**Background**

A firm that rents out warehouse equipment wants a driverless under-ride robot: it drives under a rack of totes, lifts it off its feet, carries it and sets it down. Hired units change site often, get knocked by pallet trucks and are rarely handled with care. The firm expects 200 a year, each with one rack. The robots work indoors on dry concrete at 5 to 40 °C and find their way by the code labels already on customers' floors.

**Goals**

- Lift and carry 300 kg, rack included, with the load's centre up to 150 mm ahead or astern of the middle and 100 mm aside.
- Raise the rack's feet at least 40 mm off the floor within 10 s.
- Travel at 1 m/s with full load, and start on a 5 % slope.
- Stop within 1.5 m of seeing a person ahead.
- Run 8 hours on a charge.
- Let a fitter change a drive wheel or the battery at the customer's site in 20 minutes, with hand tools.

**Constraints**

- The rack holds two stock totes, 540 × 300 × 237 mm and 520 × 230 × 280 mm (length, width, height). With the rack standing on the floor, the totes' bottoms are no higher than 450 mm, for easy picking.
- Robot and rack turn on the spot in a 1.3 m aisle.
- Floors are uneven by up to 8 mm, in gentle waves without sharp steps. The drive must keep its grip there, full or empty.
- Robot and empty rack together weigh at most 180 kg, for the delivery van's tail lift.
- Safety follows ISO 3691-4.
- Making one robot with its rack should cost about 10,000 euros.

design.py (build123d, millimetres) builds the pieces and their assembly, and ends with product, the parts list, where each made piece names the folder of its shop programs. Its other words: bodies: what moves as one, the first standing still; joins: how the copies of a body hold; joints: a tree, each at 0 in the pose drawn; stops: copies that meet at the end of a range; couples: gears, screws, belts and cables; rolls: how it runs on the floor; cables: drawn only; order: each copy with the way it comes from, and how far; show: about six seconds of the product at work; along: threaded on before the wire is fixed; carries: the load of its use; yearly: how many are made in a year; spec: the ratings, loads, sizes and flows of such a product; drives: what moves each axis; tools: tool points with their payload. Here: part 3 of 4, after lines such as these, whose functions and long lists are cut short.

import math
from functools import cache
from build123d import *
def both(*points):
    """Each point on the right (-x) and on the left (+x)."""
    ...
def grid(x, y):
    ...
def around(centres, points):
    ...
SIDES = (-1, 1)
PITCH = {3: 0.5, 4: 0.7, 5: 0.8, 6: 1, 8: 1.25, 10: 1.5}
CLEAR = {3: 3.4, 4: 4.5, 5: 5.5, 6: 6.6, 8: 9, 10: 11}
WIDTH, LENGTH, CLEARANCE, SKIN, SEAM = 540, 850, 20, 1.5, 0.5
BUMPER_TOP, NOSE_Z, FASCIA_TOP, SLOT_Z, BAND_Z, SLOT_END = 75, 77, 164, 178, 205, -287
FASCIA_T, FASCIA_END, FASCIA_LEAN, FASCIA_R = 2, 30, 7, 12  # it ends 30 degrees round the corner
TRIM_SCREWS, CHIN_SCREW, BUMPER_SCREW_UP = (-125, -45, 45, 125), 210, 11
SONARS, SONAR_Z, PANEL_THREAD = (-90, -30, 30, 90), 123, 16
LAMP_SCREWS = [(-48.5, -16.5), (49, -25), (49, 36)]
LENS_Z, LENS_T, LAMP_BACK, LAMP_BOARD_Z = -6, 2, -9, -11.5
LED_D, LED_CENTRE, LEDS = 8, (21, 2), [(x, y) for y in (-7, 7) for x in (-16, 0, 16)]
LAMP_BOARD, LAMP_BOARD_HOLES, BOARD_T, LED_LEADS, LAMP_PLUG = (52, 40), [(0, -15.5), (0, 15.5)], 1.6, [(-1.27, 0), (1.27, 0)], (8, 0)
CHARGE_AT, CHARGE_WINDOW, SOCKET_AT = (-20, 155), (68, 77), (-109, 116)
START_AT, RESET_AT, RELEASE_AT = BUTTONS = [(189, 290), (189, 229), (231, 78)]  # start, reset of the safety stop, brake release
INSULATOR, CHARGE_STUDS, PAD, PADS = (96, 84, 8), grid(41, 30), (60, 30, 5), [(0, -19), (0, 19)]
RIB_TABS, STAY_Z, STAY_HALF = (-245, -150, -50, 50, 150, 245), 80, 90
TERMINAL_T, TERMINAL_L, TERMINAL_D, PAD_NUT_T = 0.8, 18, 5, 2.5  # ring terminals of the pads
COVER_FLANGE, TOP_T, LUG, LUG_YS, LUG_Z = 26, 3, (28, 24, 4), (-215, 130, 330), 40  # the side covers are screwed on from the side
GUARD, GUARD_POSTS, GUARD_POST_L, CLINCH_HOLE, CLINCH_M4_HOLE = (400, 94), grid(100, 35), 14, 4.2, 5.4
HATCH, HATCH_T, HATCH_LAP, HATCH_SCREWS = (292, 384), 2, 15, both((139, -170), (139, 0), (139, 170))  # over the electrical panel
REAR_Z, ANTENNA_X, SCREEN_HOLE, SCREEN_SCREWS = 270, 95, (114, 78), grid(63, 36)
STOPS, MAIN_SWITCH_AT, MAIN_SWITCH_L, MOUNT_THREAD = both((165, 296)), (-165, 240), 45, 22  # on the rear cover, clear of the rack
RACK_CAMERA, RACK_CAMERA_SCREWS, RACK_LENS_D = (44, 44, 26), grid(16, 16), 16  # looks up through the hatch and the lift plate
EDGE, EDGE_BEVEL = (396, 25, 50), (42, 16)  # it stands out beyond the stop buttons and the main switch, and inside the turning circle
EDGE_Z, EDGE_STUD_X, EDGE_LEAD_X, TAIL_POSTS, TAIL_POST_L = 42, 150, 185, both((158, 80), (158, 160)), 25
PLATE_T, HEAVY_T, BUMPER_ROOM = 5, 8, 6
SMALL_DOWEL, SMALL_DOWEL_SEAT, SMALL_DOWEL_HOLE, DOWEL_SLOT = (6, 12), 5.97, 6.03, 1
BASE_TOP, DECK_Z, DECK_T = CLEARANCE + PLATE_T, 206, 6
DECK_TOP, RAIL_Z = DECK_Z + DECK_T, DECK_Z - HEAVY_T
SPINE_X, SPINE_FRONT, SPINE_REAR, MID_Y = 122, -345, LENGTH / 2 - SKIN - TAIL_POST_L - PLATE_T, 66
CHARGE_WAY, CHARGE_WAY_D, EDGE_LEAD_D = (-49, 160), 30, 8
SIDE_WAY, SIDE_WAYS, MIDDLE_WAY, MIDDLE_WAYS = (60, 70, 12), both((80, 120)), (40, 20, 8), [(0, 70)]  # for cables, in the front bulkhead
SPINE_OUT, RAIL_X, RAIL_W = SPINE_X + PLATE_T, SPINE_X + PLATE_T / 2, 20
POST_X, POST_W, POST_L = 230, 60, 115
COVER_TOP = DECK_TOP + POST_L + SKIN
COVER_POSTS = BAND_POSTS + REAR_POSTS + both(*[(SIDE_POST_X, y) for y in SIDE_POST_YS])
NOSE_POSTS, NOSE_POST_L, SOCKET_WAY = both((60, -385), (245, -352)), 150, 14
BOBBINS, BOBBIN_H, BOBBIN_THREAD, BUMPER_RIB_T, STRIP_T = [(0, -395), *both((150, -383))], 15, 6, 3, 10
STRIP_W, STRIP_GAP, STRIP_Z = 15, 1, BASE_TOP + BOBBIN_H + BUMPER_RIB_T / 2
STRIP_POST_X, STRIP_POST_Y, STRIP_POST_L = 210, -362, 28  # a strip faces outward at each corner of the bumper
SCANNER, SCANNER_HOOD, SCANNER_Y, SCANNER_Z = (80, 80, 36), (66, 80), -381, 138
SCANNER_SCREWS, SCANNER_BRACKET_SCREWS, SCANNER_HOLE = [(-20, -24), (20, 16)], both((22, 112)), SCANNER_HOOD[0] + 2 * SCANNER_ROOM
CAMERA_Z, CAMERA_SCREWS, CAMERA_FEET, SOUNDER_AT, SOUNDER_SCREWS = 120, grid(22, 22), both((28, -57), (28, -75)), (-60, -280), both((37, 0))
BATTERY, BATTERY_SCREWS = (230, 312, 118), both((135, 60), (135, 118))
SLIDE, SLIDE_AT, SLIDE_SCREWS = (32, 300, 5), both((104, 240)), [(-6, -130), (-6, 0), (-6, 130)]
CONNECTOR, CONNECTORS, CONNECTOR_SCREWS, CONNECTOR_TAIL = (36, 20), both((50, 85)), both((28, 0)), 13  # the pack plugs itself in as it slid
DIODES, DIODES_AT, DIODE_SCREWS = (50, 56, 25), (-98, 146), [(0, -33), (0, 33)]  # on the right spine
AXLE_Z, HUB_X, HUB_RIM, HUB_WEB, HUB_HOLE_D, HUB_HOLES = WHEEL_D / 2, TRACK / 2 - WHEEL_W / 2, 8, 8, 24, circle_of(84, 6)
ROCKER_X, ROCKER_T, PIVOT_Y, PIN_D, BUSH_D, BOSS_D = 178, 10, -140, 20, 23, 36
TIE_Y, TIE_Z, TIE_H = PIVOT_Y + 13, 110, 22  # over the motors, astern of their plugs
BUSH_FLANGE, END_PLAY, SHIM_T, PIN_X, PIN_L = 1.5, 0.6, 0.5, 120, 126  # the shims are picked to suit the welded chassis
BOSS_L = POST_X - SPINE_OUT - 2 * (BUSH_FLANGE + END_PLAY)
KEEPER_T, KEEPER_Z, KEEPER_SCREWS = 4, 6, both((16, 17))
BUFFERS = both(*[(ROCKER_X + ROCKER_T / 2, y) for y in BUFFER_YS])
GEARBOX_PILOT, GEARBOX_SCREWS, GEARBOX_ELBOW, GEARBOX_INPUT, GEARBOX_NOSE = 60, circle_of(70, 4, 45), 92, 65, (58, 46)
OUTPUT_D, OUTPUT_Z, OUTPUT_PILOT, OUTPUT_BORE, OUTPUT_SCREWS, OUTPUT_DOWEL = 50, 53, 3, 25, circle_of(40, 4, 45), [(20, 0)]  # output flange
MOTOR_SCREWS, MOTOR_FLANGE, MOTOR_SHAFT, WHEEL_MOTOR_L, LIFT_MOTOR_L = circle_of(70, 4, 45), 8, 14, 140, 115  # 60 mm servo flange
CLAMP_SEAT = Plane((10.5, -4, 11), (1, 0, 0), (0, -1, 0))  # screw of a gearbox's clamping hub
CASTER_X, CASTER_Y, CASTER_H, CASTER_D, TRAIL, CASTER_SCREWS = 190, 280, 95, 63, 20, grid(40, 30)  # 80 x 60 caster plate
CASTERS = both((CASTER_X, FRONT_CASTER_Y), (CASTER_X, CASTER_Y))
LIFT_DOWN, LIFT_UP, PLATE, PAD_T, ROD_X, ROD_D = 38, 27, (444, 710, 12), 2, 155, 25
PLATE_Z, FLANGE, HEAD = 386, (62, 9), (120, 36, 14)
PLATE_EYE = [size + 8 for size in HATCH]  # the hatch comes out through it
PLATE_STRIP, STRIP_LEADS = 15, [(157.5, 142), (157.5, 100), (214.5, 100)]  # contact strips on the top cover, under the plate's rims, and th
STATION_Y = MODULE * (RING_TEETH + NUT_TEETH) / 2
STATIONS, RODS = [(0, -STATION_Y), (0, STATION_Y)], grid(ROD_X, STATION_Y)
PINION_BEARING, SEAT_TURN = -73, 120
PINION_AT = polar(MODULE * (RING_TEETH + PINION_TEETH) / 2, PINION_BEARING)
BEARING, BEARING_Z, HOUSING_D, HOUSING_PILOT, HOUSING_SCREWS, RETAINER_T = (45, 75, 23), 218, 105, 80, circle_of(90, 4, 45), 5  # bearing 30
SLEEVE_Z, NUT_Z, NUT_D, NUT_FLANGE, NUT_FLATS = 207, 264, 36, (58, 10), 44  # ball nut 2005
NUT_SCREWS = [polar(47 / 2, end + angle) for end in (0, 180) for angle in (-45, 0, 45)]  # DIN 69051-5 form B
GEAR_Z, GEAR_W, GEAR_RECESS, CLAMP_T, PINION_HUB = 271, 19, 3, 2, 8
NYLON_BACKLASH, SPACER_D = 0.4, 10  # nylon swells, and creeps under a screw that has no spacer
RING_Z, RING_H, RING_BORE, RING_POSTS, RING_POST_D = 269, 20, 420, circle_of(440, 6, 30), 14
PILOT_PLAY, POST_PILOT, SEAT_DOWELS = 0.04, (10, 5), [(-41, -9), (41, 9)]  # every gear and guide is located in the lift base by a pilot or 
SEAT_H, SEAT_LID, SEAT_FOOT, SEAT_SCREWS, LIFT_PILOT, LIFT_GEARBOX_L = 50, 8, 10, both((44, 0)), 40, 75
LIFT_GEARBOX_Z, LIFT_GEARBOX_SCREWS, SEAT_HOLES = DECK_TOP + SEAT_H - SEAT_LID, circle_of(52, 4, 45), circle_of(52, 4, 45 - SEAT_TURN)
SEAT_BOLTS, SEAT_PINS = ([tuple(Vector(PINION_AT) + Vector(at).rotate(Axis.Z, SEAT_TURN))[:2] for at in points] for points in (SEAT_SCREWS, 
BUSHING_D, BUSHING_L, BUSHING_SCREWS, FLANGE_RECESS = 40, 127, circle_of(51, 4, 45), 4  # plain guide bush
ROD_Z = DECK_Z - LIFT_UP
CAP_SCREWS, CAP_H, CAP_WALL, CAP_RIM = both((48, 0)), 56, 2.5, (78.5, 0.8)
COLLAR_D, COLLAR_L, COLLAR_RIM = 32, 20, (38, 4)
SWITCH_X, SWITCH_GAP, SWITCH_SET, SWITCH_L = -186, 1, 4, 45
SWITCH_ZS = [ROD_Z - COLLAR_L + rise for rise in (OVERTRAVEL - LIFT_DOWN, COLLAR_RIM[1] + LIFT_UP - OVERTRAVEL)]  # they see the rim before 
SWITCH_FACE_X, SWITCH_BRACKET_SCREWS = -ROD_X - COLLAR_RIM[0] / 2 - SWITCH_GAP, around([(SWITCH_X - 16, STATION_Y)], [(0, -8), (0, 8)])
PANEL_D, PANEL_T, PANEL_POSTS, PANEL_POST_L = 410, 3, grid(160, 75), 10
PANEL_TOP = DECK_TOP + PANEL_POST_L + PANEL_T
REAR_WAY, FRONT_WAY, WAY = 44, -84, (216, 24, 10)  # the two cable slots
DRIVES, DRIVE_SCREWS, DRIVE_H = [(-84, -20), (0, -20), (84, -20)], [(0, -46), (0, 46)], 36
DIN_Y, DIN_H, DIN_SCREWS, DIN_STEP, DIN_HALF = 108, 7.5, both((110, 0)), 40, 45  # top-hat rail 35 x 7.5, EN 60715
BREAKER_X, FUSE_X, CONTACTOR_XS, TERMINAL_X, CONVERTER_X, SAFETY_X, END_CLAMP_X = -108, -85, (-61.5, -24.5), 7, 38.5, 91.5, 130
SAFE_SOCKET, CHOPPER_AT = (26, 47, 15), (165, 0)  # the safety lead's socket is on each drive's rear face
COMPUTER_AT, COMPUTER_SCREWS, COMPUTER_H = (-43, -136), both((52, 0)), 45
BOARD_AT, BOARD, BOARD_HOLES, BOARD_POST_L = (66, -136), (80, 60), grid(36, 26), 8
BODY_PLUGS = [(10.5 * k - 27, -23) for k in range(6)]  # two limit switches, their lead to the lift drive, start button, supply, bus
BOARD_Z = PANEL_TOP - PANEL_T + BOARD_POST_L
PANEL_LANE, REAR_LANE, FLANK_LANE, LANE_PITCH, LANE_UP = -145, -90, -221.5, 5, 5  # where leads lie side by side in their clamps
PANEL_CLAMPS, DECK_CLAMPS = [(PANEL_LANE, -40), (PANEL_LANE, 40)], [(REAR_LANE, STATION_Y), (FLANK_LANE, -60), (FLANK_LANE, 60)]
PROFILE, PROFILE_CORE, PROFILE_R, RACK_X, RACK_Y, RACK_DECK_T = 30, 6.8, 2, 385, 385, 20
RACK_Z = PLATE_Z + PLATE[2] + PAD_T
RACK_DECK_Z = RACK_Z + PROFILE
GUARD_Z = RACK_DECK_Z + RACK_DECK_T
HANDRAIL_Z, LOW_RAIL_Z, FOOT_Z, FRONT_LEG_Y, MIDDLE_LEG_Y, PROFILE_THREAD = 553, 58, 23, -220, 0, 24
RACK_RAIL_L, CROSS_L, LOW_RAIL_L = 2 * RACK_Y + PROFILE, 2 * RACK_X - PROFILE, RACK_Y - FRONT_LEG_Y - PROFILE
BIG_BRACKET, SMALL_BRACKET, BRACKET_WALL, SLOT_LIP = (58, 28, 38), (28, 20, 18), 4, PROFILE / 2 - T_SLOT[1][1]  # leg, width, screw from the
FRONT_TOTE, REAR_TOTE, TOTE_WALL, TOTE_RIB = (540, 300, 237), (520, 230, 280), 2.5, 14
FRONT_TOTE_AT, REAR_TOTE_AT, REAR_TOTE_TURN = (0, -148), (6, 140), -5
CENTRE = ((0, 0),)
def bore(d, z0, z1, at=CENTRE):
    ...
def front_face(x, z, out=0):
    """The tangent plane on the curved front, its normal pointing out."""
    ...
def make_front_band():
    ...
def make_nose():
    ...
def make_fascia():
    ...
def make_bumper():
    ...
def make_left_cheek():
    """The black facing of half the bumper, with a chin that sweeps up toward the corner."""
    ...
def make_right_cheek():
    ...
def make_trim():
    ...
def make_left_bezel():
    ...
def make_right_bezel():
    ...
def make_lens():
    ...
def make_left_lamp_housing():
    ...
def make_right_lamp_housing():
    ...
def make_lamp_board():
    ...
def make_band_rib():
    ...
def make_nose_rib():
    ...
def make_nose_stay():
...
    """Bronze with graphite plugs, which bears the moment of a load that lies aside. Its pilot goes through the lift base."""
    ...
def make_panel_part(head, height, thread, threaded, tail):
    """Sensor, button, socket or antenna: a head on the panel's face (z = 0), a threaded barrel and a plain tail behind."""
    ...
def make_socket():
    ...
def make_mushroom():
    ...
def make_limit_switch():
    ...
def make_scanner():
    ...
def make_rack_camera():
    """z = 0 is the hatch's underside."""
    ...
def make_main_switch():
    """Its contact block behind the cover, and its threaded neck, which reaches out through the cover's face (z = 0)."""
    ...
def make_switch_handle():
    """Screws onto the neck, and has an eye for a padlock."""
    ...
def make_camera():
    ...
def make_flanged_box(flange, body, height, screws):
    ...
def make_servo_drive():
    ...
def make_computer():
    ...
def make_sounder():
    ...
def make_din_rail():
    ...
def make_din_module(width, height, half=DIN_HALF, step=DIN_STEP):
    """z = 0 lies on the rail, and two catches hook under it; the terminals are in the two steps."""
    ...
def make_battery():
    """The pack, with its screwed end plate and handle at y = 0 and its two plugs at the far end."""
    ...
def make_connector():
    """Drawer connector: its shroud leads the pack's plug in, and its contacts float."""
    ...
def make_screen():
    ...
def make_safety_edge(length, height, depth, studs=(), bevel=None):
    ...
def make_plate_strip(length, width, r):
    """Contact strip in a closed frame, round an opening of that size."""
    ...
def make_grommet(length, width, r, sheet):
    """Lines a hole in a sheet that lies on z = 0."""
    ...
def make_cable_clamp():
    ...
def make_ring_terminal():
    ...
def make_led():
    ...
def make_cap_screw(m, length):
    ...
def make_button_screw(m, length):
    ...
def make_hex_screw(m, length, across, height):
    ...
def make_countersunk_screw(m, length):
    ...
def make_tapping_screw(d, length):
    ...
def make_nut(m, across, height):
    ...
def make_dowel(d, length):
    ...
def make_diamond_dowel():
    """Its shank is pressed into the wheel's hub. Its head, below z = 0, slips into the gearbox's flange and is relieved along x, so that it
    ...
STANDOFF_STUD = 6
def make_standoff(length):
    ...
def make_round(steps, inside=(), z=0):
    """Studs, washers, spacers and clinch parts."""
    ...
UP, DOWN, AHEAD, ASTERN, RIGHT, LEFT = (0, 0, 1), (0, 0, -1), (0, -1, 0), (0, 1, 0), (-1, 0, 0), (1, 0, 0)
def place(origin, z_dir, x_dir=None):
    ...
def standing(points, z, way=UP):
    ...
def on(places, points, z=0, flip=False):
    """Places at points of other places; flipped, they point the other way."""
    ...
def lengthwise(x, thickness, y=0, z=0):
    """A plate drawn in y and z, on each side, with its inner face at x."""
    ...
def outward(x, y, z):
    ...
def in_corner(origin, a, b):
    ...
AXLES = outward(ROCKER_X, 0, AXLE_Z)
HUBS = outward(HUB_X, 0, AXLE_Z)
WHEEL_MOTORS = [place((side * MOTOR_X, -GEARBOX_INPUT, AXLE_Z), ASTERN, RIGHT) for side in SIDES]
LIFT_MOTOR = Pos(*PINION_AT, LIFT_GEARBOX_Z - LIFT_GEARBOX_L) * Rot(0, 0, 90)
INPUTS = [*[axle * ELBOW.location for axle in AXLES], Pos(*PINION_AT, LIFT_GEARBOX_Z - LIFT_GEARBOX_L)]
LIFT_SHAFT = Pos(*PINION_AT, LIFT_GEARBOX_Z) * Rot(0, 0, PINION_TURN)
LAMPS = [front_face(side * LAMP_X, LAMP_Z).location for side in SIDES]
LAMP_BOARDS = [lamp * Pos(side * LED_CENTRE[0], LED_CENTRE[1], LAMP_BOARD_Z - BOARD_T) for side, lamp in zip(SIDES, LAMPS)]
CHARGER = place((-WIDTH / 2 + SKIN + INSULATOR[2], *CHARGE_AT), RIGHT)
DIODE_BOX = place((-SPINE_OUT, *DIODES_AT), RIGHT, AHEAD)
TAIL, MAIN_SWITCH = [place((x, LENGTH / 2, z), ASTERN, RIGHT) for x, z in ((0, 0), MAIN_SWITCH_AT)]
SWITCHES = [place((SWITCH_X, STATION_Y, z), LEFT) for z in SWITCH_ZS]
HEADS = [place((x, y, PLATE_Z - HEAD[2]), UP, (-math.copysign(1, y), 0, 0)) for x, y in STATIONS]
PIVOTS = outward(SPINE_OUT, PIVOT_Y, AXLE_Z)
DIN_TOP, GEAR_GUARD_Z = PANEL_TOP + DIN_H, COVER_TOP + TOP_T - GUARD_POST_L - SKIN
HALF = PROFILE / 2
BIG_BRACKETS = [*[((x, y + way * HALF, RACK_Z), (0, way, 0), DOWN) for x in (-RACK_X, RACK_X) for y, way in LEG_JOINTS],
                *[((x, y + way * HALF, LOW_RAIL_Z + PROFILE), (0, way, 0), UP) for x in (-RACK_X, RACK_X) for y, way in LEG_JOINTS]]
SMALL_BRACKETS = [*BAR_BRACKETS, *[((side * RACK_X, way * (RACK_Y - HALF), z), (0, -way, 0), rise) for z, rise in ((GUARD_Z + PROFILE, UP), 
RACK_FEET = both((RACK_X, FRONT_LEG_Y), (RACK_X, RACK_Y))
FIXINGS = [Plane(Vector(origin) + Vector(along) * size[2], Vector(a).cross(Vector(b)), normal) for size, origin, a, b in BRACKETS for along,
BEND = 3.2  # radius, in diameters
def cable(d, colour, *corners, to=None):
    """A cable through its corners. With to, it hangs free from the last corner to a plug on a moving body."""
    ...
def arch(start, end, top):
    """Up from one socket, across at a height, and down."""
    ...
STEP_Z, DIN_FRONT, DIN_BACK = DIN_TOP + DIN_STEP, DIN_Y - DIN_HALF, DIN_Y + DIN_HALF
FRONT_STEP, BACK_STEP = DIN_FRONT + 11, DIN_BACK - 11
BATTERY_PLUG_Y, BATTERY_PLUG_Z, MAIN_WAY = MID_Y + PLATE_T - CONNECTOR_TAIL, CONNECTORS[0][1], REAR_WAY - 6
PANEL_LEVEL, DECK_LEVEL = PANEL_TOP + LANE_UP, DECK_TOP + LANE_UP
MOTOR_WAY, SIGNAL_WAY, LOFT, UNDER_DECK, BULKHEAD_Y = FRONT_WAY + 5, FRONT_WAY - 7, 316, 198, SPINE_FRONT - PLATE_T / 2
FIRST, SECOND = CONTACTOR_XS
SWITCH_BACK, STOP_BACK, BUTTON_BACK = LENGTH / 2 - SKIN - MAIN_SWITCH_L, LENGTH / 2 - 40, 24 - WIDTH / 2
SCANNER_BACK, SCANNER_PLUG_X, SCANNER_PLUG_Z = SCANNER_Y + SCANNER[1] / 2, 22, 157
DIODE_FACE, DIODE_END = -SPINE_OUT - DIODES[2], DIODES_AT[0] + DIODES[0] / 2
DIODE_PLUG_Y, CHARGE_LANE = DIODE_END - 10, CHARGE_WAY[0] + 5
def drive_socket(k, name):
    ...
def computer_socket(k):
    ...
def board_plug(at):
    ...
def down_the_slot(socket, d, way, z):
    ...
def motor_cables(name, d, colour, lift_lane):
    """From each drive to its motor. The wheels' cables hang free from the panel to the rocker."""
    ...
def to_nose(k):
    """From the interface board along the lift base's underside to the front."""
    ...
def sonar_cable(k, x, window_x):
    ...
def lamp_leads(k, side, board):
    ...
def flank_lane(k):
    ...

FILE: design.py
def to_flank(k, *last):
    """From the interface board under the ring to the right, and aft through the clamps on the lift base."""
    (x, y, z), top, lane = board_plug(BODY_PLUGS[k]), 245 + 4 * k, flank_lane(k)
    return cable(3, "grey", (x, y, z), (x, y, top), (x, -188, top), (lane, -188, top), (lane, -110, DECK_LEVEL), *last)


def to_rear(k, d, colour, *last):
    """From the computer down to the panel, and aft through the clamps, under the ring and clear of the gears."""
    socket, step = computer_socket(k), LANE_PITCH * (1 - k)
    return cable(d, colour, *arch(socket, (PANEL_LANE + step, socket[1], PANEL_LEVEL), socket[2] + 18 + 6 * k),
                 (PANEL_LANE + step, 202 - step / 2, PANEL_LEVEL), (REAR_LANE + step, 257 - step / 2, DECK_LEVEL), *last)


def pad_lead(colour, z, plug_z):
    wall, pad_y = SKIN + INSULATOR[2] + PAD_NUT_T + TERMINAL_D / 2 + 0.1 - WIDTH / 2, CHARGE_AT[0] - TERMINAL_L
    return cable(4, colour, (wall, pad_y, z), (wall, pad_y - 8, z), (wall, DIODE_PLUG_Y, plug_z), (DIODE_FACE, DIODE_PLUG_Y, plug_z))


def charge_lead(colour, lane_y, lane_z, x):
    return cable(4, colour, (DIODE_FACE + 8, DIODE_END, lane_z), (DIODE_FACE + 8, lane_y, lane_z), (-40, lane_y, lane_z), (x, 18, lane_z), (x, BATTERY_PLUG_Y - 17, BATTERY_PLUG_Z), (x, BATTERY_PLUG_Y, BATTERY_PLUG_Z))


def link(d, colour, a, b, y):
    """Between two terminals on the same step of the rail's modules."""
    return cable(d, colour, *arch((a, y, STEP_Z), (b, y, STEP_Z), STEP_Z + BEND * d + 2))


def safe_socket(k):
    return DRIVES[k][0] + SAFE_SOCKET[0], DRIVES[k][1] + SAFE_SOCKET[1], PANEL_TOP + SAFE_SOCKET[2]


def safe_lead(k, x, z):
    end, lane = safe_socket(k), REAR_WAY + 1
    return cable(4, "yellow", (x, DIN_FRONT, z), (x, lane, z), (end[0], lane, end[2]), end)


def up_to_safety(x, z):
    """Through the rear slot to the safety controller's front."""
    return [(x, REAR_WAY, z), (x, REAR_WAY, 250), (x, DIN_FRONT, 250)]


def from_astern(x, y, z):
    """Into the back of a module on the rail."""
    return [(x, y, z), (x, DIN_BACK, z)]


# 48 V, 40 A: battery, through its own 50 A fuse and the right drawer connector, to the breaker and on through the main switch at the rear; cores of 6 mm2.
# 48 V switched, 40 A: main switch, both contactors in series, distribution block, then a 20 A fuse and 2 x 1.5 mm2 to each of the three servo drives. The chopper takes what they give back.
# 24 V, 5 A: converter, fed from the main switch through a 6 A fuse; to the safety controller, the computer and the interface board, which fuses it again at 2 A.
# Charging: 25 A from the pads on 4 mm2, or 10 A from the socket on 2 x 1.5 mm2, each through its own fuse and diode, so that neither the pack nor the other inlet can make it live.
# The pack reports charge, temperature and alarms to the computer by CAN, on the signal pins of the right drawer connector.
# Motors (11 A rated, 33 A peak for the wheels) and their brakes: each from its drive on the orange cable, 4 x 1.5 + 2 x 0.5 mm2, screened. Encoders: to the drive on the green one.
# Bus: CAN and the 24 V for the drives' logic alone, from the interface board through the three drives to the computer.
# Stop buttons, contact strips (in series), the two strips under the lift plate (in series), rear edge and the scanner's protective field: two channels each to the safety controller. A stop stays until the reset button is pressed.
# The safety controller holds both contactors. Its yellow lead to each drive carries STO and the only 24 V that the brake has, so that a stop closes the brakes whatever the drive does.
# The field and the stop buttons give a stop of category 1 (SS1): a quick-stop core in that lead has the drives brake at 0.6 m/s2, which keeps the rear casters down on a level floor.
# On slopes the ramp is 0.2 m/s2 and the speed at most 0.4 m/s.
# Contactors, STO and brakes drop at standstill, after 2.2 s at the latest, and at once if a wheel lags behind that ramp or a strip or the edge is pressed.
# That lead brings back the encoder's signal: the field reaches 1.6 m ahead at full speed, and the controller allows 0.1 m/s astern and in turning, and 0.05 m/s ahead where the field is muted.
# Reset, held in, lets the robot creep away from a pressed strip or edge, and the lift rise from one. The release button, held in during a stop, opens the wheels' brakes so that it can be pushed. The computer gets the state.
# Limit switches: through the interface board's copper straight to the lift drive's limit inputs. Sensors, start button, lamps and sounder: to the interface board.
# Scanner, both cameras, screen and antennas: to the computer, which also feeds them. Each lead to a cover or the hatch has a plug.
cables = [
    *[cable(5, colour, (x, BATTERY_PLUG_Y, BATTERY_PLUG_Z), (x, MAIN_WAY, BATTERY_PLUG_Z), (slot_x, MAIN_WAY, 200), (slot_x, MAIN_WAY, 232), (pole, MAIN_WAY, 264), (pole, DIN_FRONT, 264))
      for colour, x, slot_x, pole in (("red", -46, -88, BREAKER_X + 9), ("black", -60, -98, BREAKER_X - 7))],
    *[cable(5, "red", (pole, DIN_BACK, 250), (pole, 185, 250), (lane, 230, 250), (lane, y, 250), (x, y, MAIN_SWITCH_AT[1]), (x, SWITCH_BACK, MAIN_SWITCH_AT[1]))
      for pole, lane, y, x in ((BREAKER_X + 9, -124, 343, MAIN_SWITCH_AT[0] - 10), (FIRST, -112, 357, MAIN_SWITCH_AT[0] + 10))],
    link(5, "red", FIRST + 9, SECOND + 9, FRONT_STEP),
    link(5, "red", SECOND - 9, TERMINAL_X - 7, BACK_STEP),
    cable(5, "black", (BREAKER_X - 7, DIN_BACK, 260), (BREAKER_X - 7, DIN_BACK + 21, 260), *from_astern(TERMINAL_X + 6, DIN_BACK + 21, 260)),
    *[cable(6, "black", *arch((TERMINAL_X + 8 * k - 8, FRONT_STEP, STEP_Z), drive_socket(k, "supply"), STEP_Z + 24)) for k in range(3)],
    cable(6, "black", *arch((TERMINAL_X + 1, BACK_STEP, STEP_Z), (*CHOPPER_AT, PANEL_TOP + DRIVE_H - 6), LOFT - 6)),
    link(5, "red", FIRST + 9, FUSE_X, BACK_STEP),
    cable(3, "red", (FUSE_X, DIN_BACK, 240), (FUSE_X, DIN_BACK + 13, 240), *from_astern(CONVERTER_X, DIN_BACK + 13, 240)),
    link(3, "black", TERMINAL_X + 9, CONVERTER_X, BACK_STEP),
    link(3, "blue", CONVERTER_X + 12, SAFETY_X - 18, BACK_STEP),
    cable(4, "blue", (CONVERTER_X - 6, FRONT_STEP, STEP_Z), (CONVERTER_X - 6, FRONT_STEP, LOFT), *arch((CONVERTER_X - 6, -60, 0), computer_socket(6), LOFT)[1:]),
    cable(4, "blue", *arch((CONVERTER_X + 6, FRONT_STEP, STEP_Z), board_plug(BODY_PLUGS[4]), LOFT)),
    *[cable(3, "blue", (SAFETY_X - 28, DIN_FRONT, z), (SAFETY_X - 28, DIN_FRONT - 13, z), (x, DIN_FRONT - 13, z), (x, DIN_FRONT, z)) for x, z in ((FIRST, 262), (SECOND, 267))],
    safe_lead(0, SAFETY_X - 18, 249),
    safe_lead(1, SAFETY_X - 26, 234),
    cable(4, "yellow", (safe_socket(2)[0], DIN_FRONT, safe_socket(2)[2]), safe_socket(2)),
    *motor_cables("motor", 10, "orange", -20),
    *motor_cables("encoder", 4.5, "green", 4),
    cable(3.4, "purple", *arch(board_plug(BODY_PLUGS[5]), drive_socket(2, "bus in"), 306)),
    *[cable(3.4, "purple", *arch(drive_socket(k, "bus out"), drive_socket(k - 1, "bus in"), 276)) for k in (2, 1)],
    cable(3.4, "purple", *arch(drive_socket(0, "bus out"), computer_socket(5), 308)),
    cable(3, "purple", *down_the_slot(computer_socket(7), 3, SIGNAL_WAY, 185), (-36, MAIN_WAY + 4, 150), (-36, MAIN_WAY + 4, BATTERY_PLUG_Z), (-36, BATTERY_PLUG_Y, BATTERY_PLUG_Z)),
    cable(3, "grey", *down_the_slot(computer_socket(9), 3, SIGNAL_WAY, 206), *up_to_safety(SAFETY_X - 8, 206)),
    pad_lead("red", CHARGE_AT[1] + PADS[1][1], 166),
    pad_lead("black", CHARGE_AT[1] + PADS[0][1], 152),
    cable(6, "black", (13 - WIDTH / 2, *SOCKET_AT), (-249, *SOCKET_AT), (-215, DIODE_PLUG_Y, 136), (DIODE_FACE, DIODE_PLUG_Y, 136)),
    charge_lead("red", CHARGE_LANE, 164, 60),
    charge_lead("black", CHARGE_LANE, 155, 46),
    cable(4, "grey", *down_the_slot(computer_socket(3), 4, SIGNAL_WAY, UNDER_DECK), (-60, -200, UNDER_DECK), (-60, -295, 175), *[(-SCANNER_PLUG_X, SCANNER_BACK + y, SCANNER_PLUG_Z) for y in (15, 0)]),
    cable(4, "yellow", *[(SCANNER_PLUG_X, SCANNER_BACK + y, SCANNER_PLUG_Z) for y in (0, 15)], (32, -305, 178), (32, -40, 178), *up_to_safety(SAFETY_X, 165)),
    cable(4, "grey", *down_the_slot(computer_socket(4), 4, SIGNAL_WAY, 180), (0, 0, 180), (0, 0, CAMERA_Z + 12)),
    cable(4, "grey", *arch(computer_socket(8), (-10, -60, 0), LOFT + 2)[:3], (-10, -RACK_CAMERA[1] / 2, LOFT + 2)),
    to_rear(1, 4, "grey", (REAR_LANE, 372, DECK_LEVEL), (REAR_LANE, 402, 245), (1 - SCREEN_HOLE[0] / 2, 402, 245)),
    *[to_rear(k, 3, "black", *[(x, 368, DECK_LEVEL) for x in way], (way[-1], 368, REAR_Z), (way[-1], LENGTH / 2 - 17, REAR_Z))
      for k, way in ((0, (REAR_LANE + LANE_PITCH, ANTENNA_X)), (2, (-ANTENNA_X,)))],
    *[cable(4, "yellow", (x, STOP_BACK, z), (x, 362, z), *way) for (x, z), way in
      zip(STOPS, ([(-78, 345, 262), (-78, 195, 262), *from_astern(SAFETY_X - 22, 195, 262)], from_astern(SAFETY_X + 18, 350, 250)))],
    cable(3, "yellow", (EDGE_LEAD_X, LENGTH / 2, EDGE_Z), (EDGE_LEAD_X, 370, EDGE_Z), (EDGE_LEAD_X, 370, 150), (EDGE_LEAD_X, 180, 150), (EDGE_LEAD_X, 180, 240), *from_astern(SAFETY_X + 27, 180, 240)),
    cable(3, "yellow", (0, BULKHEAD_Y - 7, STRIP_Z + STRIP_W / 2), (0, BULKHEAD_Y - 7, 70), (0, -320, 70), (22, -280, 50), (44, -110, 50), (44, -110, 130), *up_to_safety(SAFETY_X + 8, 185)),
    *[cable(3, "yellow", *arch(*[(side * x, BULKHEAD_Y - 7, STRIP_Z + STRIP_W / 2) for x in (STRIP_POST_X + STRIP_T / 2, 110)], 62)) for side in SIDES],
    cable(3, "yellow", *arch((*STRIP_LEADS[0], COVER_TOP + TOP_T), (SAFETY_X + 20, BACK_STEP, STEP_Z), 312)),
    cable(3, "yellow", *arch(*[(x, y, COVER_TOP + TOP_T) for x, y in STRIP_LEADS[1:]], 315)),
    cable(3, "yellow", (BUTTON_BACK, *RESET_AT), (-205, *RESET_AT), (-170, RESET_AT[0], 240), *from_astern(SAFETY_X - 12, RESET_AT[0], 240)),
    cable(3, "yellow", (BUTTON_BACK, *RELEASE_AT), (-232, *RELEASE_AT), (-190, 203, 110), (-190, 203, 240), *from_astern(SAFETY_X, 203, 240)),
    cable(3, "grey", *to_nose(0), (*SOUNDER_AT, 120), (*SOUNDER_AT, BASE_TOP + 25)),
    *lamp_leads(1, -1, LAMP_BOARDS[0]),
    *[sonar_cable(k + 2, x, window_x) for k, (x, window_x) in enumerate(zip(SONARS, (-86, -58, 58, 86)))],
    *lamp_leads(6, 1, LAMP_BOARDS[1]),
    *[to_flank(k, (flank_lane(k), 145, DECK_LEVEL), (flank_lane(k), 195, z), (-238, 255, z), (-238, STATION_Y, z), (SWITCH_FACE_X - SWITCH_L, STATION_Y, z)) for k, z in enumerate(SWITCH_ZS[::-1])],
    cable(3, "grey", *arch(board_plug(BODY_PLUGS[2]), drive_socket(1, "limits"), 280)),
    to_flank(3, (flank_lane(3), 110, DECK_LEVEL), (flank_lane(3), *START_AT), (BUTTON_BACK, *START_AT)),
]


def make_cable_entry(way):
    """Fills a slot in the panel, and grips each cable that goes through."""
    length, width, r = WAY
    with BuildPart() as entry:
        for grow, z0, z1 in ((1, -1.5, 0), (0, 0, PANEL_T), (1, PANEL_T, PANEL_T + 1.5)):
            with BuildSketch(Plane.XY.offset(z0)):
                RectangleRounded(length + 2 * grow, width + 2 * grow, r + grow)
            extrude(amount=z1 - z0)
        for lead in cables:
            for (_, (x, y, above), _), (_, (_, _, below), _) in zip(lead["through"], lead["through"][1:]):
                if (above - PANEL_TOP) * (below - PANEL_TOP) < 0 and abs(x) < length / 2 and abs(y - way) < width / 2:
                    bore(lead["d"] + 0.1, -2, PANEL_T + 2, [(x, y - way)])
    return entry.part


def copies(piece, places):
    return [at * piece for at in places]


if __name__ == "__main__":
    cap, button, sunk, tapping, standoff = map(cache, (make_cap_screw, make_button_screw, make_countersunk_screw, make_tapping_screw, make_standoff))
    thin_nut, cross_bar, clinch_nut = make_nut(PANEL_THREAD, 24, 8), make_cross_bar(), make_round([(CLINCH_M4_HOLE, 0.9), (7.9, 2)], [(4, 2.9)], -0.9)
    assembly = Compound(children=[
        Pos(0, 0, CLEARANCE) * make_base_plate(),  # Base plate-1
        *copies(make_spine(), lengthwise(SPINE_X, PLATE_T)),  # Spine
        *copies(make_top_rail(), standing(both((RAIL_X, 0)), RAIL_Z)),  # Top rail
        place((0, SPINE_FRONT, 0), AHEAD) * make_front_bulkhead(),  # Front bulkhead-1
        place((0, MID_Y + PLATE_T, 0), AHEAD) * make_mid_bulkhead(),  # Mid bulkhead-1
        place((0, SPINE_REAR + PLATE_T, 0), AHEAD) * make_rear_frame(),  # Rear frame-1
        place((0, TIE_Y + PLATE_T / 2, TIE_Z + TIE_H / 2), AHEAD) * make_tie_bar(),  # Tie bar-1
        *copies(make_pivot_post(), lengthwise(POST_X, HEAVY_T, PIVOT_Y)),  # Pivot post
        *copies(make_web(), [place((side * (SPINE_OUT + POST_X) / 2, y + PLATE_T / 2, RAIL_Z - WEB_H / 2), AHEAD) for y in (PIVOT_Y, CASTER_Y) for side in SIDES]),  # Web
        *copies(make_caster_shelf(), [place((side * CASTER_X, CASTER_Y, CASTER_H), UP, (side, 0, 0)) for side in SIDES]),  # Caster shelf
        *copies(make_strip_post(), lengthwise(STRIP_POST_X - PLATE_T, PLATE_T, STRIP_POST_Y, BASE_TOP)),  # Strip post
        *copies(make_cover_lug(), [at for y in LUG_YS for at in lengthwise(LUG_X, LUG[2], y, BASE_TOP)]),  # Cover lug
        *copies(make_dowel(8, 12), standing(DECK_DOWELS, DECK_TOP - 12)),  # Dowel

        *copies(make_rocker(), lengthwise(ROCKER_X, ROCKER_T, PIVOT_Y, AXLE_Z)),  # Rocker
        *copies(make_pivot_boss(), on(PIVOTS, CENTRE, END_PLAY + BUSH_FLANGE)),  # Pivot boss
        *copies(make_caster_pad(), standing(CASTERS[:2], CASTER_H)),  # Caster pad
        *copies(make_bush(), [at * end for at in on(PIVOTS, CENTRE, END_PLAY + BUSH_FLANGE) for end in (Rot(180, 0, 0), Pos(0, 0, BOSS_L))]),  # Bush
        *copies(make_round([(28, SHIM_T)], [(PIN_D + 0.1, SHIM_T)]), [at * Pos(0, 0, z) for at in PIVOTS for z in (0, POST_X - SPINE_OUT - SHIM_T)]),  # Shim
        *copies(make_pivot_pin(), [place((side * PIN_X, PIVOT_Y, AXLE_Z), (side, 0, 0), UP) for side in SIDES]),  # Pivot pin
        *copies(make_keeper(), lengthwise(POST_X + HEAVY_T, KEEPER_T, PIVOT_Y, AXLE_Z)),  # Keeper
        *copies(cap(6, 12), [place((side * (POST_X + HEAVY_T + KEEPER_T), PIVOT_Y + y, z), (side, 0, 0)) for side in SIDES for y, z in POST_TAPS]),  # Keeper screw
        *copies(make_wheel_gearbox(), AXLES),  # Wheel gearbox
        *copies(make_wheel_axle(), AXLES),  # Wheel axle
        *copies(make_gearbox_input(GEARBOX_INPUT - 13), INPUTS[:2]),  # Wheel gearbox input
        *copies(cap(6, 20), on(AXLES, GEARBOX_SCREWS, ROCKER_T)),  # Gearbox screw
        *copies(make_motor_case(WHEEL_MOTOR_L), WHEEL_MOTORS),  # Wheel motor
        *copies(make_motor_rotor(WHEEL_MOTOR_L), WHEEL_MOTORS),  # Wheel rotor
        *copies(cap(5, 16), on([*WHEEL_MOTORS, LIFT_MOTOR], MOTOR_SCREWS, -MOTOR_FLANGE, True)),  # Motor screw
        *copies(make_diamond_dowel(), on(AXLES, OUTPUT_DOWEL, OUTPUT_Z)),  # Wheel dowel
        *copies(make_wheel_hub(), HUBS),  # Wheel hub
        *copies(make_tyre(), HUBS),  # Tyre
        *copies(cap(6, 16), on(AXLES, OUTPUT_SCREWS, OUTPUT_Z + HUB_WEB)),  # Wheel screw
        *copies(make_caster_top(), standing(CASTERS, CASTER_H)),  # Caster top
        *copies(make_caster_fork(), standing(CASTERS, CASTER_H)),  # Caster fork
        *copies(make_caster_wheel(), [place((x, y + TRAIL, CASTER_D / 2), LEFT) for x, y in CASTERS]),  # Caster wheel
        *copies(cap(8, 14), standing(around(CASTERS, CASTER_SCREWS), CASTER_H - 5, DOWN)),  # Caster screw
        *copies(make_buffer(), standing(BUFFERS, DECK_Z, DOWN)),  # Buffer

        Pos(0, 0, DECK_Z) * make_lift_base(),  # Lift base-1
        *copies(cap(8, 16), standing(DECK_BOLTS, DECK_TOP)),  # Base screw
        *copies(make_bearing_housing(), standing(STATIONS, SLEEVE_Z)),  # Bearing housing
        *copies(make_bearing_outer(), standing(STATIONS, BEARING_Z)),  # Bearing outer
        *copies(make_bearing_inner(), standing(STATIONS, BEARING_Z)),  # Bearing inner
        *copies(make_bearing_retainer(), standing(STATIONS, BEARING_Z + BEARING[2])),  # Bearing retainer
        *copies(cap(6, 40), standing(around(STATIONS, HOUSING_SCREWS), BEARING_Z + BEARING[2] + RETAINER_T)),  # Housing screw
        *copies(make_nut_sleeve(), standing(STATIONS, SLEEVE_Z)),  # Nut sleeve
        *copies(make_locknut(), standing(STATIONS, BEARING_Z - 10)),  # Locknut
        *copies(make_ball_nut(), standing(STATIONS, NUT_Z)),  # Ball nut
        *copies(make_nut_gear(), standing(STATIONS, GEAR_Z)),  # Nut gear
        *copies(make_round([(SPACER_D, GEAR_W - GEAR_RECESS)], [(6.4, GEAR_W - GEAR_RECESS)]), standing(around(STATIONS, NUT_SCREWS), GEAR_Z + GEAR_RECESS)),  # Gear spacer
        *copies(make_clamp_ring(), standing(STATIONS, GEAR_Z + GEAR_W)),  # Clamp ring
        *copies(cap(6, 35), standing(around(STATIONS, NUT_SCREWS), GEAR_Z + GEAR_W + CLAMP_T)),  # Gear screw
        *copies(make_dust_cap(), standing(STATIONS, DECK_Z)),  # Dust cap
        *copies(cap(4, 8), standing(around(STATIONS, CAP_SCREWS), DECK_Z - CAP_WALL, DOWN)),  # Cap screw
        *copies(make_ring_post(), standing(RING_POSTS, DECK_TOP - POST_PILOT[1])),  # Ring post
        *copies(make_round([(17, POST_WASHER_T)], [(6.4, POST_WASHER_T)]), standing(RING_POSTS, DECK_Z, DOWN)),  # Post washer
        *copies(cap(6, 16), standing(RING_POSTS, DECK_Z - POST_WASHER_T, DOWN)),  # Post screw
        Pos(0, 0, RING_Z) * make_ring_inner(),  # Ring inner-1
        Pos(0, 0, GEAR_Z) * make_ring_gear(),  # Ring gear-1
        *copies(cap(6, 25), standing(RING_POSTS, RING_Z + RING_H)),  # Ring screw
        *copies(make_dowel(*SMALL_DOWEL), standing(SEAT_PINS, DECK_Z)),  # Seat dowel
        Pos(*PINION_AT, DECK_TOP) * Rot(0, 0, SEAT_TURN) * make_gearbox_seat(),  # Gearbox seat-1
        *copies(cap(6, 16), standing(SEAT_BOLTS, DECK_TOP + SEAT_FOOT)),  # Seat screw
        Pos(*PINION_AT, LIFT_GEARBOX_Z) * make_lift_gearbox(),  # Lift gearbox-1
        LIFT_SHAFT * make_lift_shaft(),  # Lift shaft-1
        INPUTS[2] * make_gearbox_input(LIFT_GEARBOX_L - 20),  # Lift gearbox input-1
        *copies(cap(4, 12), [at * CLAMP_SEAT.location for at in INPUTS]),  # Clamp screw
        *copies(cap(5, 16), standing(around([PINION_AT], LIFT_GEARBOX_SCREWS), DECK_TOP + SEAT_H)),  # Lift gearbox screw
        LIFT_MOTOR * make_motor_case(LIFT_MOTOR_L),  # Lift motor-1
        LIFT_MOTOR * make_motor_rotor(LIFT_MOTOR_L),  # Lift rotor-1
        LIFT_SHAFT * Pos(PINION_KEY_X, 0, PINION_KEY_Z) * make_key(*PINION_KEY),  # Pinion key-1
        LIFT_SHAFT * Pos(0, 0, SEAT_LID) * make_pinion(),  # Pinion-1
        LIFT_SHAFT * Pos(0, 0, SEAT_LID + PINION_HUB + PINION_W) * make_round([(18, 2)], [(CLEAR[5], 2)]),  # Pinion washer-1
        LIFT_SHAFT * Pos(0, 0, SEAT_LID + PINION_HUB + PINION_W + 2) * cap(5, 12),  # Pinion screw-1
        *copies(make_linear_bushing(), standing(RODS, DECK_TOP)),  # Linear bushing
        *copies(cap(5, 8), standing(around(RODS, BUSHING_SCREWS), DECK_TOP + 3)),  # Bushing screw
        *copies(make_guide_rod(), standing(RODS, ROD_Z)),  # Guide rod
        *copies(make_stop_collar(), standing(RODS, ROD_Z - COLLAR_L)),  # Stop collar
        *copies(cap(10, 20), standing(RODS, ROD_Z - COLLAR_L + COLLAR_RECESS, DOWN)),  # Collar screw
        *copies(make_rod_flange(), standing(RODS, PLATE_Z - FLANGE[1])),  # Rod flange
        *copies(make_ball_screw(), standing(STATIONS, PLATE_Z - HEAD[2])),  # Ball screw
        *copies(make_screw_head(), HEADS),  # Screw head
        *copies(sunk(5, 35), [at * place((0, -HEAD[1] / 2, HEAD[2] / 2), AHEAD) for at in HEADS]),  # Cross screw
        Pos(0, 0, PLATE_Z) * make_lift_plate(),  # Lift plate-1

        *copies(button(10, 30), standing(PLATE_SCREWS[10], PLATE_Z + PLATE[2] - PLATE_WELLS[10][1])),  # Rod screw
        *copies(button(8, 20), standing(PLATE_SCREWS[8], PLATE_Z + PLATE[2] - PLATE_WELLS[8][1])),  # Head screw
        *copies(make_grip_strip(), standing(STATIONS, PLATE_Z + PLATE[2])),  # Grip strip
        place((SWITCH_X, STATION_Y, DECK_Z), ASTERN, RIGHT) * make_switch_bracket(),  # Switch bracket-1
        *copies(cap(4, 8), standing(SWITCH_BRACKET_SCREWS, DECK_Z - SWITCH_T, DOWN)),  # Switch bracket screw
        *copies(make_limit_switch(), on(SWITCHES, CENTRE, SWITCH_FACE_X - SWITCH_X)),  # Limit switch
        *copies(make_nut(12, 18, 6), [at * side for at in SWITCHES for side in (Pos(0, 0, 0), Pos(0, 0, -SWITCH_T - 6))]),  # Switch nut

        *copies(standoff(PANEL_POST_L), standing(PANEL_POSTS, DECK_TOP)),  # Panel standoff
        Pos(0, 0, PANEL_TOP - PANEL_T) * make_panel(),  # Panel-1
        *copies(clinch_nut, standing(PANEL_NUTS, PANEL_TOP - PANEL_T, DOWN)),  # Panel nut
        Pos(0, FRONT_WAY, PANEL_TOP - PANEL_T) * make_cable_entry(FRONT_WAY),  # Front cable entry-1
        Pos(0, REAR_WAY, PANEL_TOP - PANEL_T) * make_cable_entry(REAR_WAY),  # Rear cable entry-1
        *copies(make_cable_clamp(), [*standing(PANEL_CLAMPS, PANEL_TOP), *standing(DECK_CLAMPS, DECK_TOP)]),  # Cable clamp
        *copies(make_grommet(*SIDE_WAY, PLATE_T), [place((x, SPINE_FRONT, z), AHEAD) for x, z in SIDE_WAYS]),  # Side grommet
        *copies(make_grommet(*MIDDLE_WAY, PLATE_T), [place((x, SPINE_FRONT, z), AHEAD) for x, z in MIDDLE_WAYS]),  # Middle grommet
        place((-SPINE_OUT, *CHARGE_WAY), LEFT) * make_grommet(CHARGE_WAY_D, CHARGE_WAY_D, CHARGE_WAY_D / 2, PLATE_T),  # Spine grommet-1
        *copies(cap(5, 8), standing(PANEL_POSTS, PANEL_TOP)),  # Panel screw
        *copies(make_servo_drive(), standing(DRIVES, PANEL_TOP)),  # Servo drive
        Pos(*CHOPPER_AT, PANEL_TOP) * make_flanged_box((44, 100), (44, 82), DRIVE_H - 6, DRIVE_SCREWS),  # Brake chopper-1
        Pos(*COMPUTER_AT, PANEL_TOP) * make_computer(),  # Computer-1
        *copies(cap(4, 8), standing(PANEL_NUTS[:-2], PANEL_TOP + 3)),  # Unit screw
        Pos(0, DIN_Y, PANEL_TOP) * make_din_rail(),  # DIN rail-1
        *copies(cap(4, 6), standing(PANEL_NUTS[-2:], PANEL_TOP + 1)),  # DIN screw
        Pos(BREAKER_X, DIN_Y, DIN_TOP) * make_din_module(35, 66),  # Breaker-1
        Pos(FUSE_X, DIN_Y, DIN_TOP) * make_din_module(9, 50),  # Converter fuse-1
        *copies(make_din_module(36, 62), standing([(x, DIN_Y) for x in CONTACTOR_XS], DIN_TOP)),  # Contactor
        Pos(TERMINAL_X, DIN_Y, DIN_TOP) * make_din_module(25, 46),  # Terminal block-1
        Pos(CONVERTER_X, DIN_Y, DIN_TOP) * make_din_module(36, 56),  # Converter-1
        Pos(SAFETY_X, DIN_Y, DIN_TOP) * make_din_module(67, 66),  # Safety controller-1
        *copies(make_din_module(8, 32, 26, 20), standing(both((END_CLAMP_X, DIN_Y)), DIN_TOP)),  # End clamp
        *copies(make_round([(CLINCH_HOLE, BOARD_POST_L)], [(3, BOARD_POST_L)]), standing(around([BOARD_AT], BOARD_HOLES), PANEL_TOP - PANEL_T)),  # Board standoff
        Pos(*BOARD_AT, BOARD_Z) * make_interface_board(),  # Interface board-1
        *copies(button(3, 6), standing(around([BOARD_AT], BOARD_HOLES), BOARD_Z + BOARD_T)),  # Board screw
        *copies(make_battery_slide(), [place((*at, BASE_TOP), UP, (side, 0, 0)) for side, at in zip(SIDES, SLIDE_AT)]),  # Battery slide
        *copies(sunk(4, 10), standing(SLIDE_TAPS, BASE_TOP + SLIDE[2])),  # Slide screw
        *copies(make_connector(), [place((x, MID_Y + PLATE_T, z), ASTERN) for x, z in CONNECTORS]),  # Battery connector
        *copies(cap(4, 8), [place((x, MID_Y + PLATE_T + 3, z), ASTERN) for x, z in CONNECTOR_TAPS]),  # Connector screw
        DIODE_BOX * make_flanged_box((DIODES[0], 76), DIODES[:2], DIODES[2], DIODE_SCREWS),  # Charge diodes-1
        *copies(cap(4, 8), on([DIODE_BOX], DIODE_SCREWS, 3)),  # Diode screw
        Pos(0, SPINE_REAR + PLATE_T, BASE_TOP + SLIDE[2]) * make_battery(),  # Battery-1
        *copies(cap(5, 8), on([TAIL], BATTERY_SCREWS, 2 - SKIN - TAIL_POST_L)),  # Battery screw
        place((0, 0, BASE_TOP), LEFT) * make_camera_bracket(),  # Camera bracket-1
        Pos(0, 0, CAMERA_Z) * make_camera(),  # Camera-1
        *copies(cap(4, 8), [*standing(CAMERA_SCREWS, CAMERA_Z + BRACKET_T), *standing(CAMERA_FEET, BASE_TOP + BRACKET_T)]),  # Camera screw
        Pos(*SOUNDER_AT, BASE_TOP) * make_sounder(),  # Sounder-1
        *copies(cap(4, 8), standing(around([SOUNDER_AT], SOUNDER_SCREWS), BASE_TOP + 3)),  # Sounder screw
        place((0, SPINE_FRONT - PLATE_T, SCANNER_Z), LEFT) * make_scanner_bracket(),  # Scanner bracket-1
        *copies(cap(5, 8), [place((x, SPINE_FRONT - PLATE_T - BRACKET_T, z), AHEAD) for x, z in SCANNER_BRACKET_SCREWS]),  # Scanner bracket screw
        Pos(0, SCANNER_Y, SCANNER_Z) * make_scanner(),  # Scanner-1
        *copies(cap(3, 8), standing(around([(0, SCANNER_Y)], SCANNER_SCREWS), SCANNER_Z - BRACKET_T, DOWN)),  # Scanner screw

        place((0, SPINE_FRONT - PLATE_T, STRIP_Z), AHEAD) * make_safety_edge(240, STRIP_W, STRIP_T),  # Contact strip-1
        *copies(make_safety_edge(STRIP_POST_L, STRIP_W, STRIP_T), outward(STRIP_POST_X, STRIP_POST_Y, STRIP_Z)),  # Corner strip
        *copies(make_bobbin(), standing(BOBBINS, BASE_TOP)),  # Bobbin
        *copies(sunk(6, 10), standing(BOBBINS, CLEARANCE, DOWN)),  # Bobbin screw
        Pos(0, 0, CLEARANCE) * make_bumper(),  # Bumper-1
        Pos(0, 0, BASE_TOP + BOBBIN_H) * make_bumper_rib(),  # Bumper rib-1
        *copies(button(6, 8), standing(BOBBINS, BASE_TOP + BOBBIN_H + BUMPER_RIB_T)),  # Bumper screw
        Pos(0, 0, CLEARANCE) * make_right_cheek(),  # Right cheek-1
        Pos(0, 0, CLEARANCE) * make_left_cheek(),  # Left cheek-1
        Pos(0, 0, CLEARANCE) * make_trim(),  # Trim-1
        *copies(tapping(3.5, 13), on([front_face(x, CLEARANCE + BUMPER_SCREW_UP).location for x in TRIM_SCREWS], CENTRE, -SKIN, True)),  # Trim screw
        *copies(tapping(2.2, 6.5), on([front_face(x, CLEARANCE + BUMPER_SCREW_UP).location for x in (-CHIN_SCREW, CHIN_SCREW)], CENTRE, -SKIN, True)),  # Cheek screw
        *copies(standoff(NOSE_POST_L), standing(NOSE_POSTS, BASE_TOP)),  # Nose standoff
        Pos(0, 0, NOSE_Z) * make_nose(),  # Nose-1
        Pos(0, 0, BASE_TOP + NOSE_POST_L) * make_nose_rib(),  # Nose rib-1
        Pos(0, 0, STAY_Z) * make_nose_stay(),  # Nose stay-1
        Pos(0, 0, NOSE_Z) * make_fascia(),  # Fascia-1
        Pos(0, 0, SLOT_Z - SKIN) * make_slot_floor(),  # Slot floor-1
        *copies(make_hex_screw(5, 10, 8, 3.5), standing(NOSE_POSTS, SLOT_Z)),  # Nose screw
        *copies(make_panel_part(18, 2, PANEL_THREAD, 16, 6), [front_face(x, SONAR_Z, FASCIA_T).location for x in SONARS]),  # Sonar
        *copies(thin_nut, on([front_face(x, SONAR_Z).location for x in SONARS], CENTRE, -SKIN - 0.1, True)),  # Sonar nut
        LAMPS[0] * make_right_bezel(),  # Right bezel-1
        LAMPS[1] * make_left_bezel(),  # Left bezel-1
        *copies(make_lens(), [LAMPS[0] * Pos(0, 0, LENS_Z + LENS_T) * Rot(0, 180, 0), LAMPS[1] * Pos(0, 0, LENS_Z)]),  # Lens
        LAMPS[0] * make_right_lamp_housing(),  # Right lamp housing-1
        LAMPS[1] * make_left_lamp_housing(),  # Left lamp housing-1
        *copies(tapping(2.2, 9.5), [at for side, lamp in zip(SIDES, LAMPS) for at in on([lamp], [(side * x, y) for x, y in LAMP_SCREWS], LAMP_BACK, True)]),  # Lamp screw
        *copies(make_lamp_board(), LAMP_BOARDS),  # Lamp board
        *copies(make_led(), on(LAMP_BOARDS, LEDS, BOARD_T)),  # LED
        *copies(tapping(2.2, 6.5), on(LAMP_BOARDS, LAMP_BOARD_HOLES, 0, True)),  # Lamp board screw

        *copies(standoff(POST_L), standing(COVER_POSTS, DECK_TOP)),  # Cover standoff
        Pos(0, 0, BAND_Z) * make_front_band(),  # Front band-1
        Pos(0, 0, COVER_TOP - SKIN) * make_band_rib(),  # Band rib-1
        place((-WIDTH / 2, 0, CLEARANCE), AHEAD, LEFT) * make_right_cover(),  # Right cover-1
        place((WIDTH / 2, 0, CLEARANCE), ASTERN, RIGHT) * make_left_cover(),  # Left cover-1
        *copies(button(4, 6), [at for y in LUG_YS for at in outward(WIDTH / 2, y, LUG_Z)]),  # Lug screw
        *copies(make_round([(4, 15)]), on([CHARGER], CHARGE_STUDS, INSULATOR[2] + SKIN, True)),  # Charge stud
        CHARGER * make_charge_insulator(),  # Charge insulator-1
        *copies(make_nut(4, 7, 3.2), on([CHARGER], CHARGE_STUDS, 0, True)),  # Charge nut
        *copies(make_charge_pad(), on([CHARGER], PADS, INSULATOR[2] - PAD[2])),  # Charge pad
        *copies(sunk(5, 16), on([CHARGER], PADS, INSULATOR[2])),  # Pad screw
        *copies(make_ring_terminal(), on([CHARGER], PADS, -PAD_NUT_T, True)),  # Ring terminal
        *copies(make_nut(5, 8, PAD_NUT_T), [at for z in (0, -PAD_NUT_T - TERMINAL_T) for at in on([CHARGER], PADS, z, True)]),  # Pad nut
        place((-WIDTH / 2, *SOCKET_AT), RIGHT) * make_socket(),  # Charge socket-1
        *copies(make_panel_part(19, 2.5, PANEL_THREAD, 14, 10), [place((-WIDTH / 2, y, z), RIGHT) for y, z in BUTTONS]),  # Button
        *copies(thin_nut, [place((SKIN - WIDTH / 2, y, z), LEFT) for y, z in (SOCKET_AT, *BUTTONS)]),  # Flank nut
        Pos(0, 0, SLOT_Z) * make_rear_cover(),  # Rear cover-1
        Pos(0, 0, COVER_TOP - SKIN) * make_rear_rib(),  # Rear rib-1
        *copies(make_round([(CLINCH_HOLE, 0.9), (6.3, 1.5)], [(3, 2.4)], -0.9), on([TAIL], around([(0, REAR_Z)], SCREEN_SCREWS), -SKIN, True)),  # Screen nut
        TAIL * Pos(0, REAR_Z) * make_screen(),  # Screen-1
        *copies(button(3, 8), on([TAIL], around([(0, REAR_Z)], SCREEN_SCREWS), 4)),  # Screen screw
        *copies(make_panel_part(44, 8, MOUNT_THREAD, 18, 22), on([TAIL], STOPS)),  # Stop switch
        *copies(make_mushroom(), on([TAIL], STOPS, 14)),  # Stop knob
        *copies(make_nut(MOUNT_THREAD, 30, 6), on([TAIL], STOPS, -SKIN, True)),  # Stop nut
        MAIN_SWITCH * make_main_switch(),  # Main switch-1
        MAIN_SWITCH * make_switch_handle(),  # Switch handle-1
        *copies(make_panel_part(36, 16, PANEL_THREAD, 13, 4), on([TAIL], both((ANTENNA_X, REAR_Z)))),  # Antenna
        *copies(thin_nut, on([TAIL], both((ANTENNA_X, REAR_Z)), -SKIN, True)),  # Antenna nut
        *copies(standoff(TAIL_POST_L), on([TAIL], TAIL_POSTS, -SKIN - TAIL_POST_L)),  # Tail standoff
        Pos(0, 0, CLEARANCE) * make_tail_cover(),  # Tail cover-1
        *copies(button(5, 10), on([TAIL], TAIL_POSTS)),  # Tail screw
        TAIL * Pos(0, EDGE_Z) * make_safety_edge(*EDGE, both((EDGE_STUD_X, 0)), EDGE_BEVEL),  # Safety edge-1
        *copies(make_nut(5, 8, 4.7), on([TAIL], both((EDGE_STUD_X, EDGE_Z)), -SKIN, True)),  # Edge nut
        Pos(0, 0, COVER_TOP) * make_top_cover(),  # Top cover-1
        Pos(0, 0, COVER_TOP + TOP_T) * make_plate_strip(*[size - 2 * PLATE_STRIP for size in PLATE[:2]], 5),  # Rim strip-1
        Pos(0, 0, COVER_TOP + TOP_T) * make_plate_strip(*PLATE_EYE, 16),  # Eye strip-1
        *copies(make_round([(CLINCH_HOLE, GUARD_POST_L)], [(3, GUARD_POST_L)]), standing(around(STATIONS, GUARD_POSTS), COVER_TOP + TOP_T, DOWN)),  # Guard standoff
        *copies(make_gear_guard(), standing(STATIONS, GEAR_GUARD_Z)),  # Gear guard
        *copies(button(3, 6), standing(around(STATIONS, GUARD_POSTS), GEAR_GUARD_Z, DOWN)),  # Guard screw
        *copies(button(5, 12), standing(COVER_POSTS, COVER_TOP + TOP_T)),  # Top screw
        *copies(clinch_nut, standing(HATCH_SCREWS, COVER_TOP, DOWN)),  # Hatch nut
        Pos(0, 0, COVER_TOP + TOP_T) * make_hatch(),  # Hatch-1
        Pos(0, 0, COVER_TOP + TOP_T) * make_rack_camera(),  # Rack camera-1
        *copies(button(3, 6), standing(RACK_CAMERA_SCREWS, COVER_TOP + TOP_T + HATCH_T)),  # Rack camera screw
        *copies(button(4, 8), standing(HATCH_SCREWS, COVER_TOP + TOP_T + HATCH_T)),  # Hatch screw

        *copies(make_rack_rail(), standing(both((RACK_X, -RACK_RAIL_L / 2)), RACK_Z + HALF, ASTERN)),  # Rack rail
        *copies(make_handrail(), standing(both((RACK_X, -RACK_RAIL_L / 2)), HANDRAIL_Z + HALF, ASTERN)),  # Handrail
        *copies(cross_bar, [place((-CROSS_L / 2, way * y, z + HALF), LEFT) for y, z in ((STATION_Y, RACK_Z), (RACK_Y, GUARD_Z)) for way in SIDES]),  # Cross bar
        *copies(button(8, 50), [at for y, z in ((STATION_Y, RACK_Z), (RACK_Y, GUARD_Z)) for way in SIDES for at in outward(RACK_X + HALF, way * y, z + HALF)]),  # Rack screw
        *copies(make_side_guard(), standing(both((RACK_X, HALF - RACK_Y)), GUARD_Z + HALF, ASTERN)),  # Side guard
        *copies(make_rack_post(), standing(grid(RACK_X, RACK_Y), RACK_DECK_Z)),  # Rack post
        *copies(button(8, 20), standing(grid(RACK_X, RACK_Y), RACK_DECK_Z - SLOT_LIP, DOWN)),  # Foot screw
        *copies(make_rack_leg(), standing(RACK_FEET, LOW_RAIL_Z)),  # Rack leg
        *copies(make_rack_strut(), standing(both((RACK_X, MIDDLE_LEG_Y)), LOW_RAIL_Z + PROFILE)),  # Rack strut
        *copies(make_low_rail(), standing(both((RACK_X, FRONT_LEG_Y + HALF)), LOW_RAIL_Z + HALF, ASTERN)),  # Low rail
        Pos(0, 0, RACK_DECK_Z) * make_rack_deck(),  # Rack deck-1
        *copies(make_corner_bracket(*BIG_BRACKET), [in_corner(*corner) for corner in BIG_BRACKETS]),  # Big bracket
        *copies(make_corner_bracket(*SMALL_BRACKET), [in_corner(*corner) for corner in SMALL_BRACKETS]),  # Small bracket
        *copies(make_slot_nut(), [face.location for face in FIXINGS]),  # Slot nut
        *copies(button(6, 10), [face.offset(BRACKET_WALL).location for face in FIXINGS]),  # Bracket screw
        *copies(make_end_cap(), [place((x, way * RACK_RAIL_L / 2, z + HALF), (0, way, 0)) for way in SIDES for z in (RACK_Z, HANDRAIL_Z) for x in (-RACK_X, RACK_X)]),  # End cap
        *copies(make_levelling_foot(), standing(RACK_FEET, FOOT_Z)),  # Rack foot
        *copies(make_nut(8, 13, 6.8), standing(RACK_FEET, LOW_RAIL_Z, DOWN)),  # Foot nut
        Pos(*FRONT_TOTE_AT, GUARD_Z) * make_tote(*FRONT_TOTE),  # Front tote-1
        Pos(*REAR_TOTE_AT, GUARD_Z) * Rot(0, 0, REAR_TOTE_TURN) * make_tote(*REAR_TOTE),  # Rear tote-1
    ])


# ---------------------------------------------------------------- product

YELLOW, BLACK, SILVER, ALLOY, ZINC = "#e3c41c paint", "#1c1c1e paint", "#c4c7c6 paint", "aluminium", "zinc steel"
S235, DC01, AL_BAR, AL_SHEET, EXTRUDED = "mild steel S235", "steel DC01", "aluminium 6061-T6", "aluminium 5052-H32", "aluminium 6063-T6"


def made(material, finish, *names):
    return {name: {"folder": name.lower().replace(" ", "_"), "material": material, "finish": finish} for name in names}


def standard(size, *names, **more):
    return {name: {"bought": size, **more} for name in names}


def unit(name, finish, material, grams, *threads, **more):
    return {"bought": name, "finish": finish, "material": material, "grams": grams, **({"threads": sum(threads, [])} if threads else {}), **more}


def thread(male, d, z0, z1, at=CENTRE, pitch=None):
    return [{"male": male, "d": d, "pitch": pitch or PITCH[d], "from": [x, y, z0], "to": [x, y, z1]} for x, y in at]


def hex_standoff(length, grams):
    return unit(f"hexagon standoff M5 x {length}, male and female", ZINC, "steel", grams, thread(True, 5, 0, -STANDOFF_STUD), thread(False, 5, length, length - min(11, length - 2)))


def each(name, first, last=None):
    return [f"{name}-{k}" for k in (range(first, last + 1) if last else range(1, first + 1))]
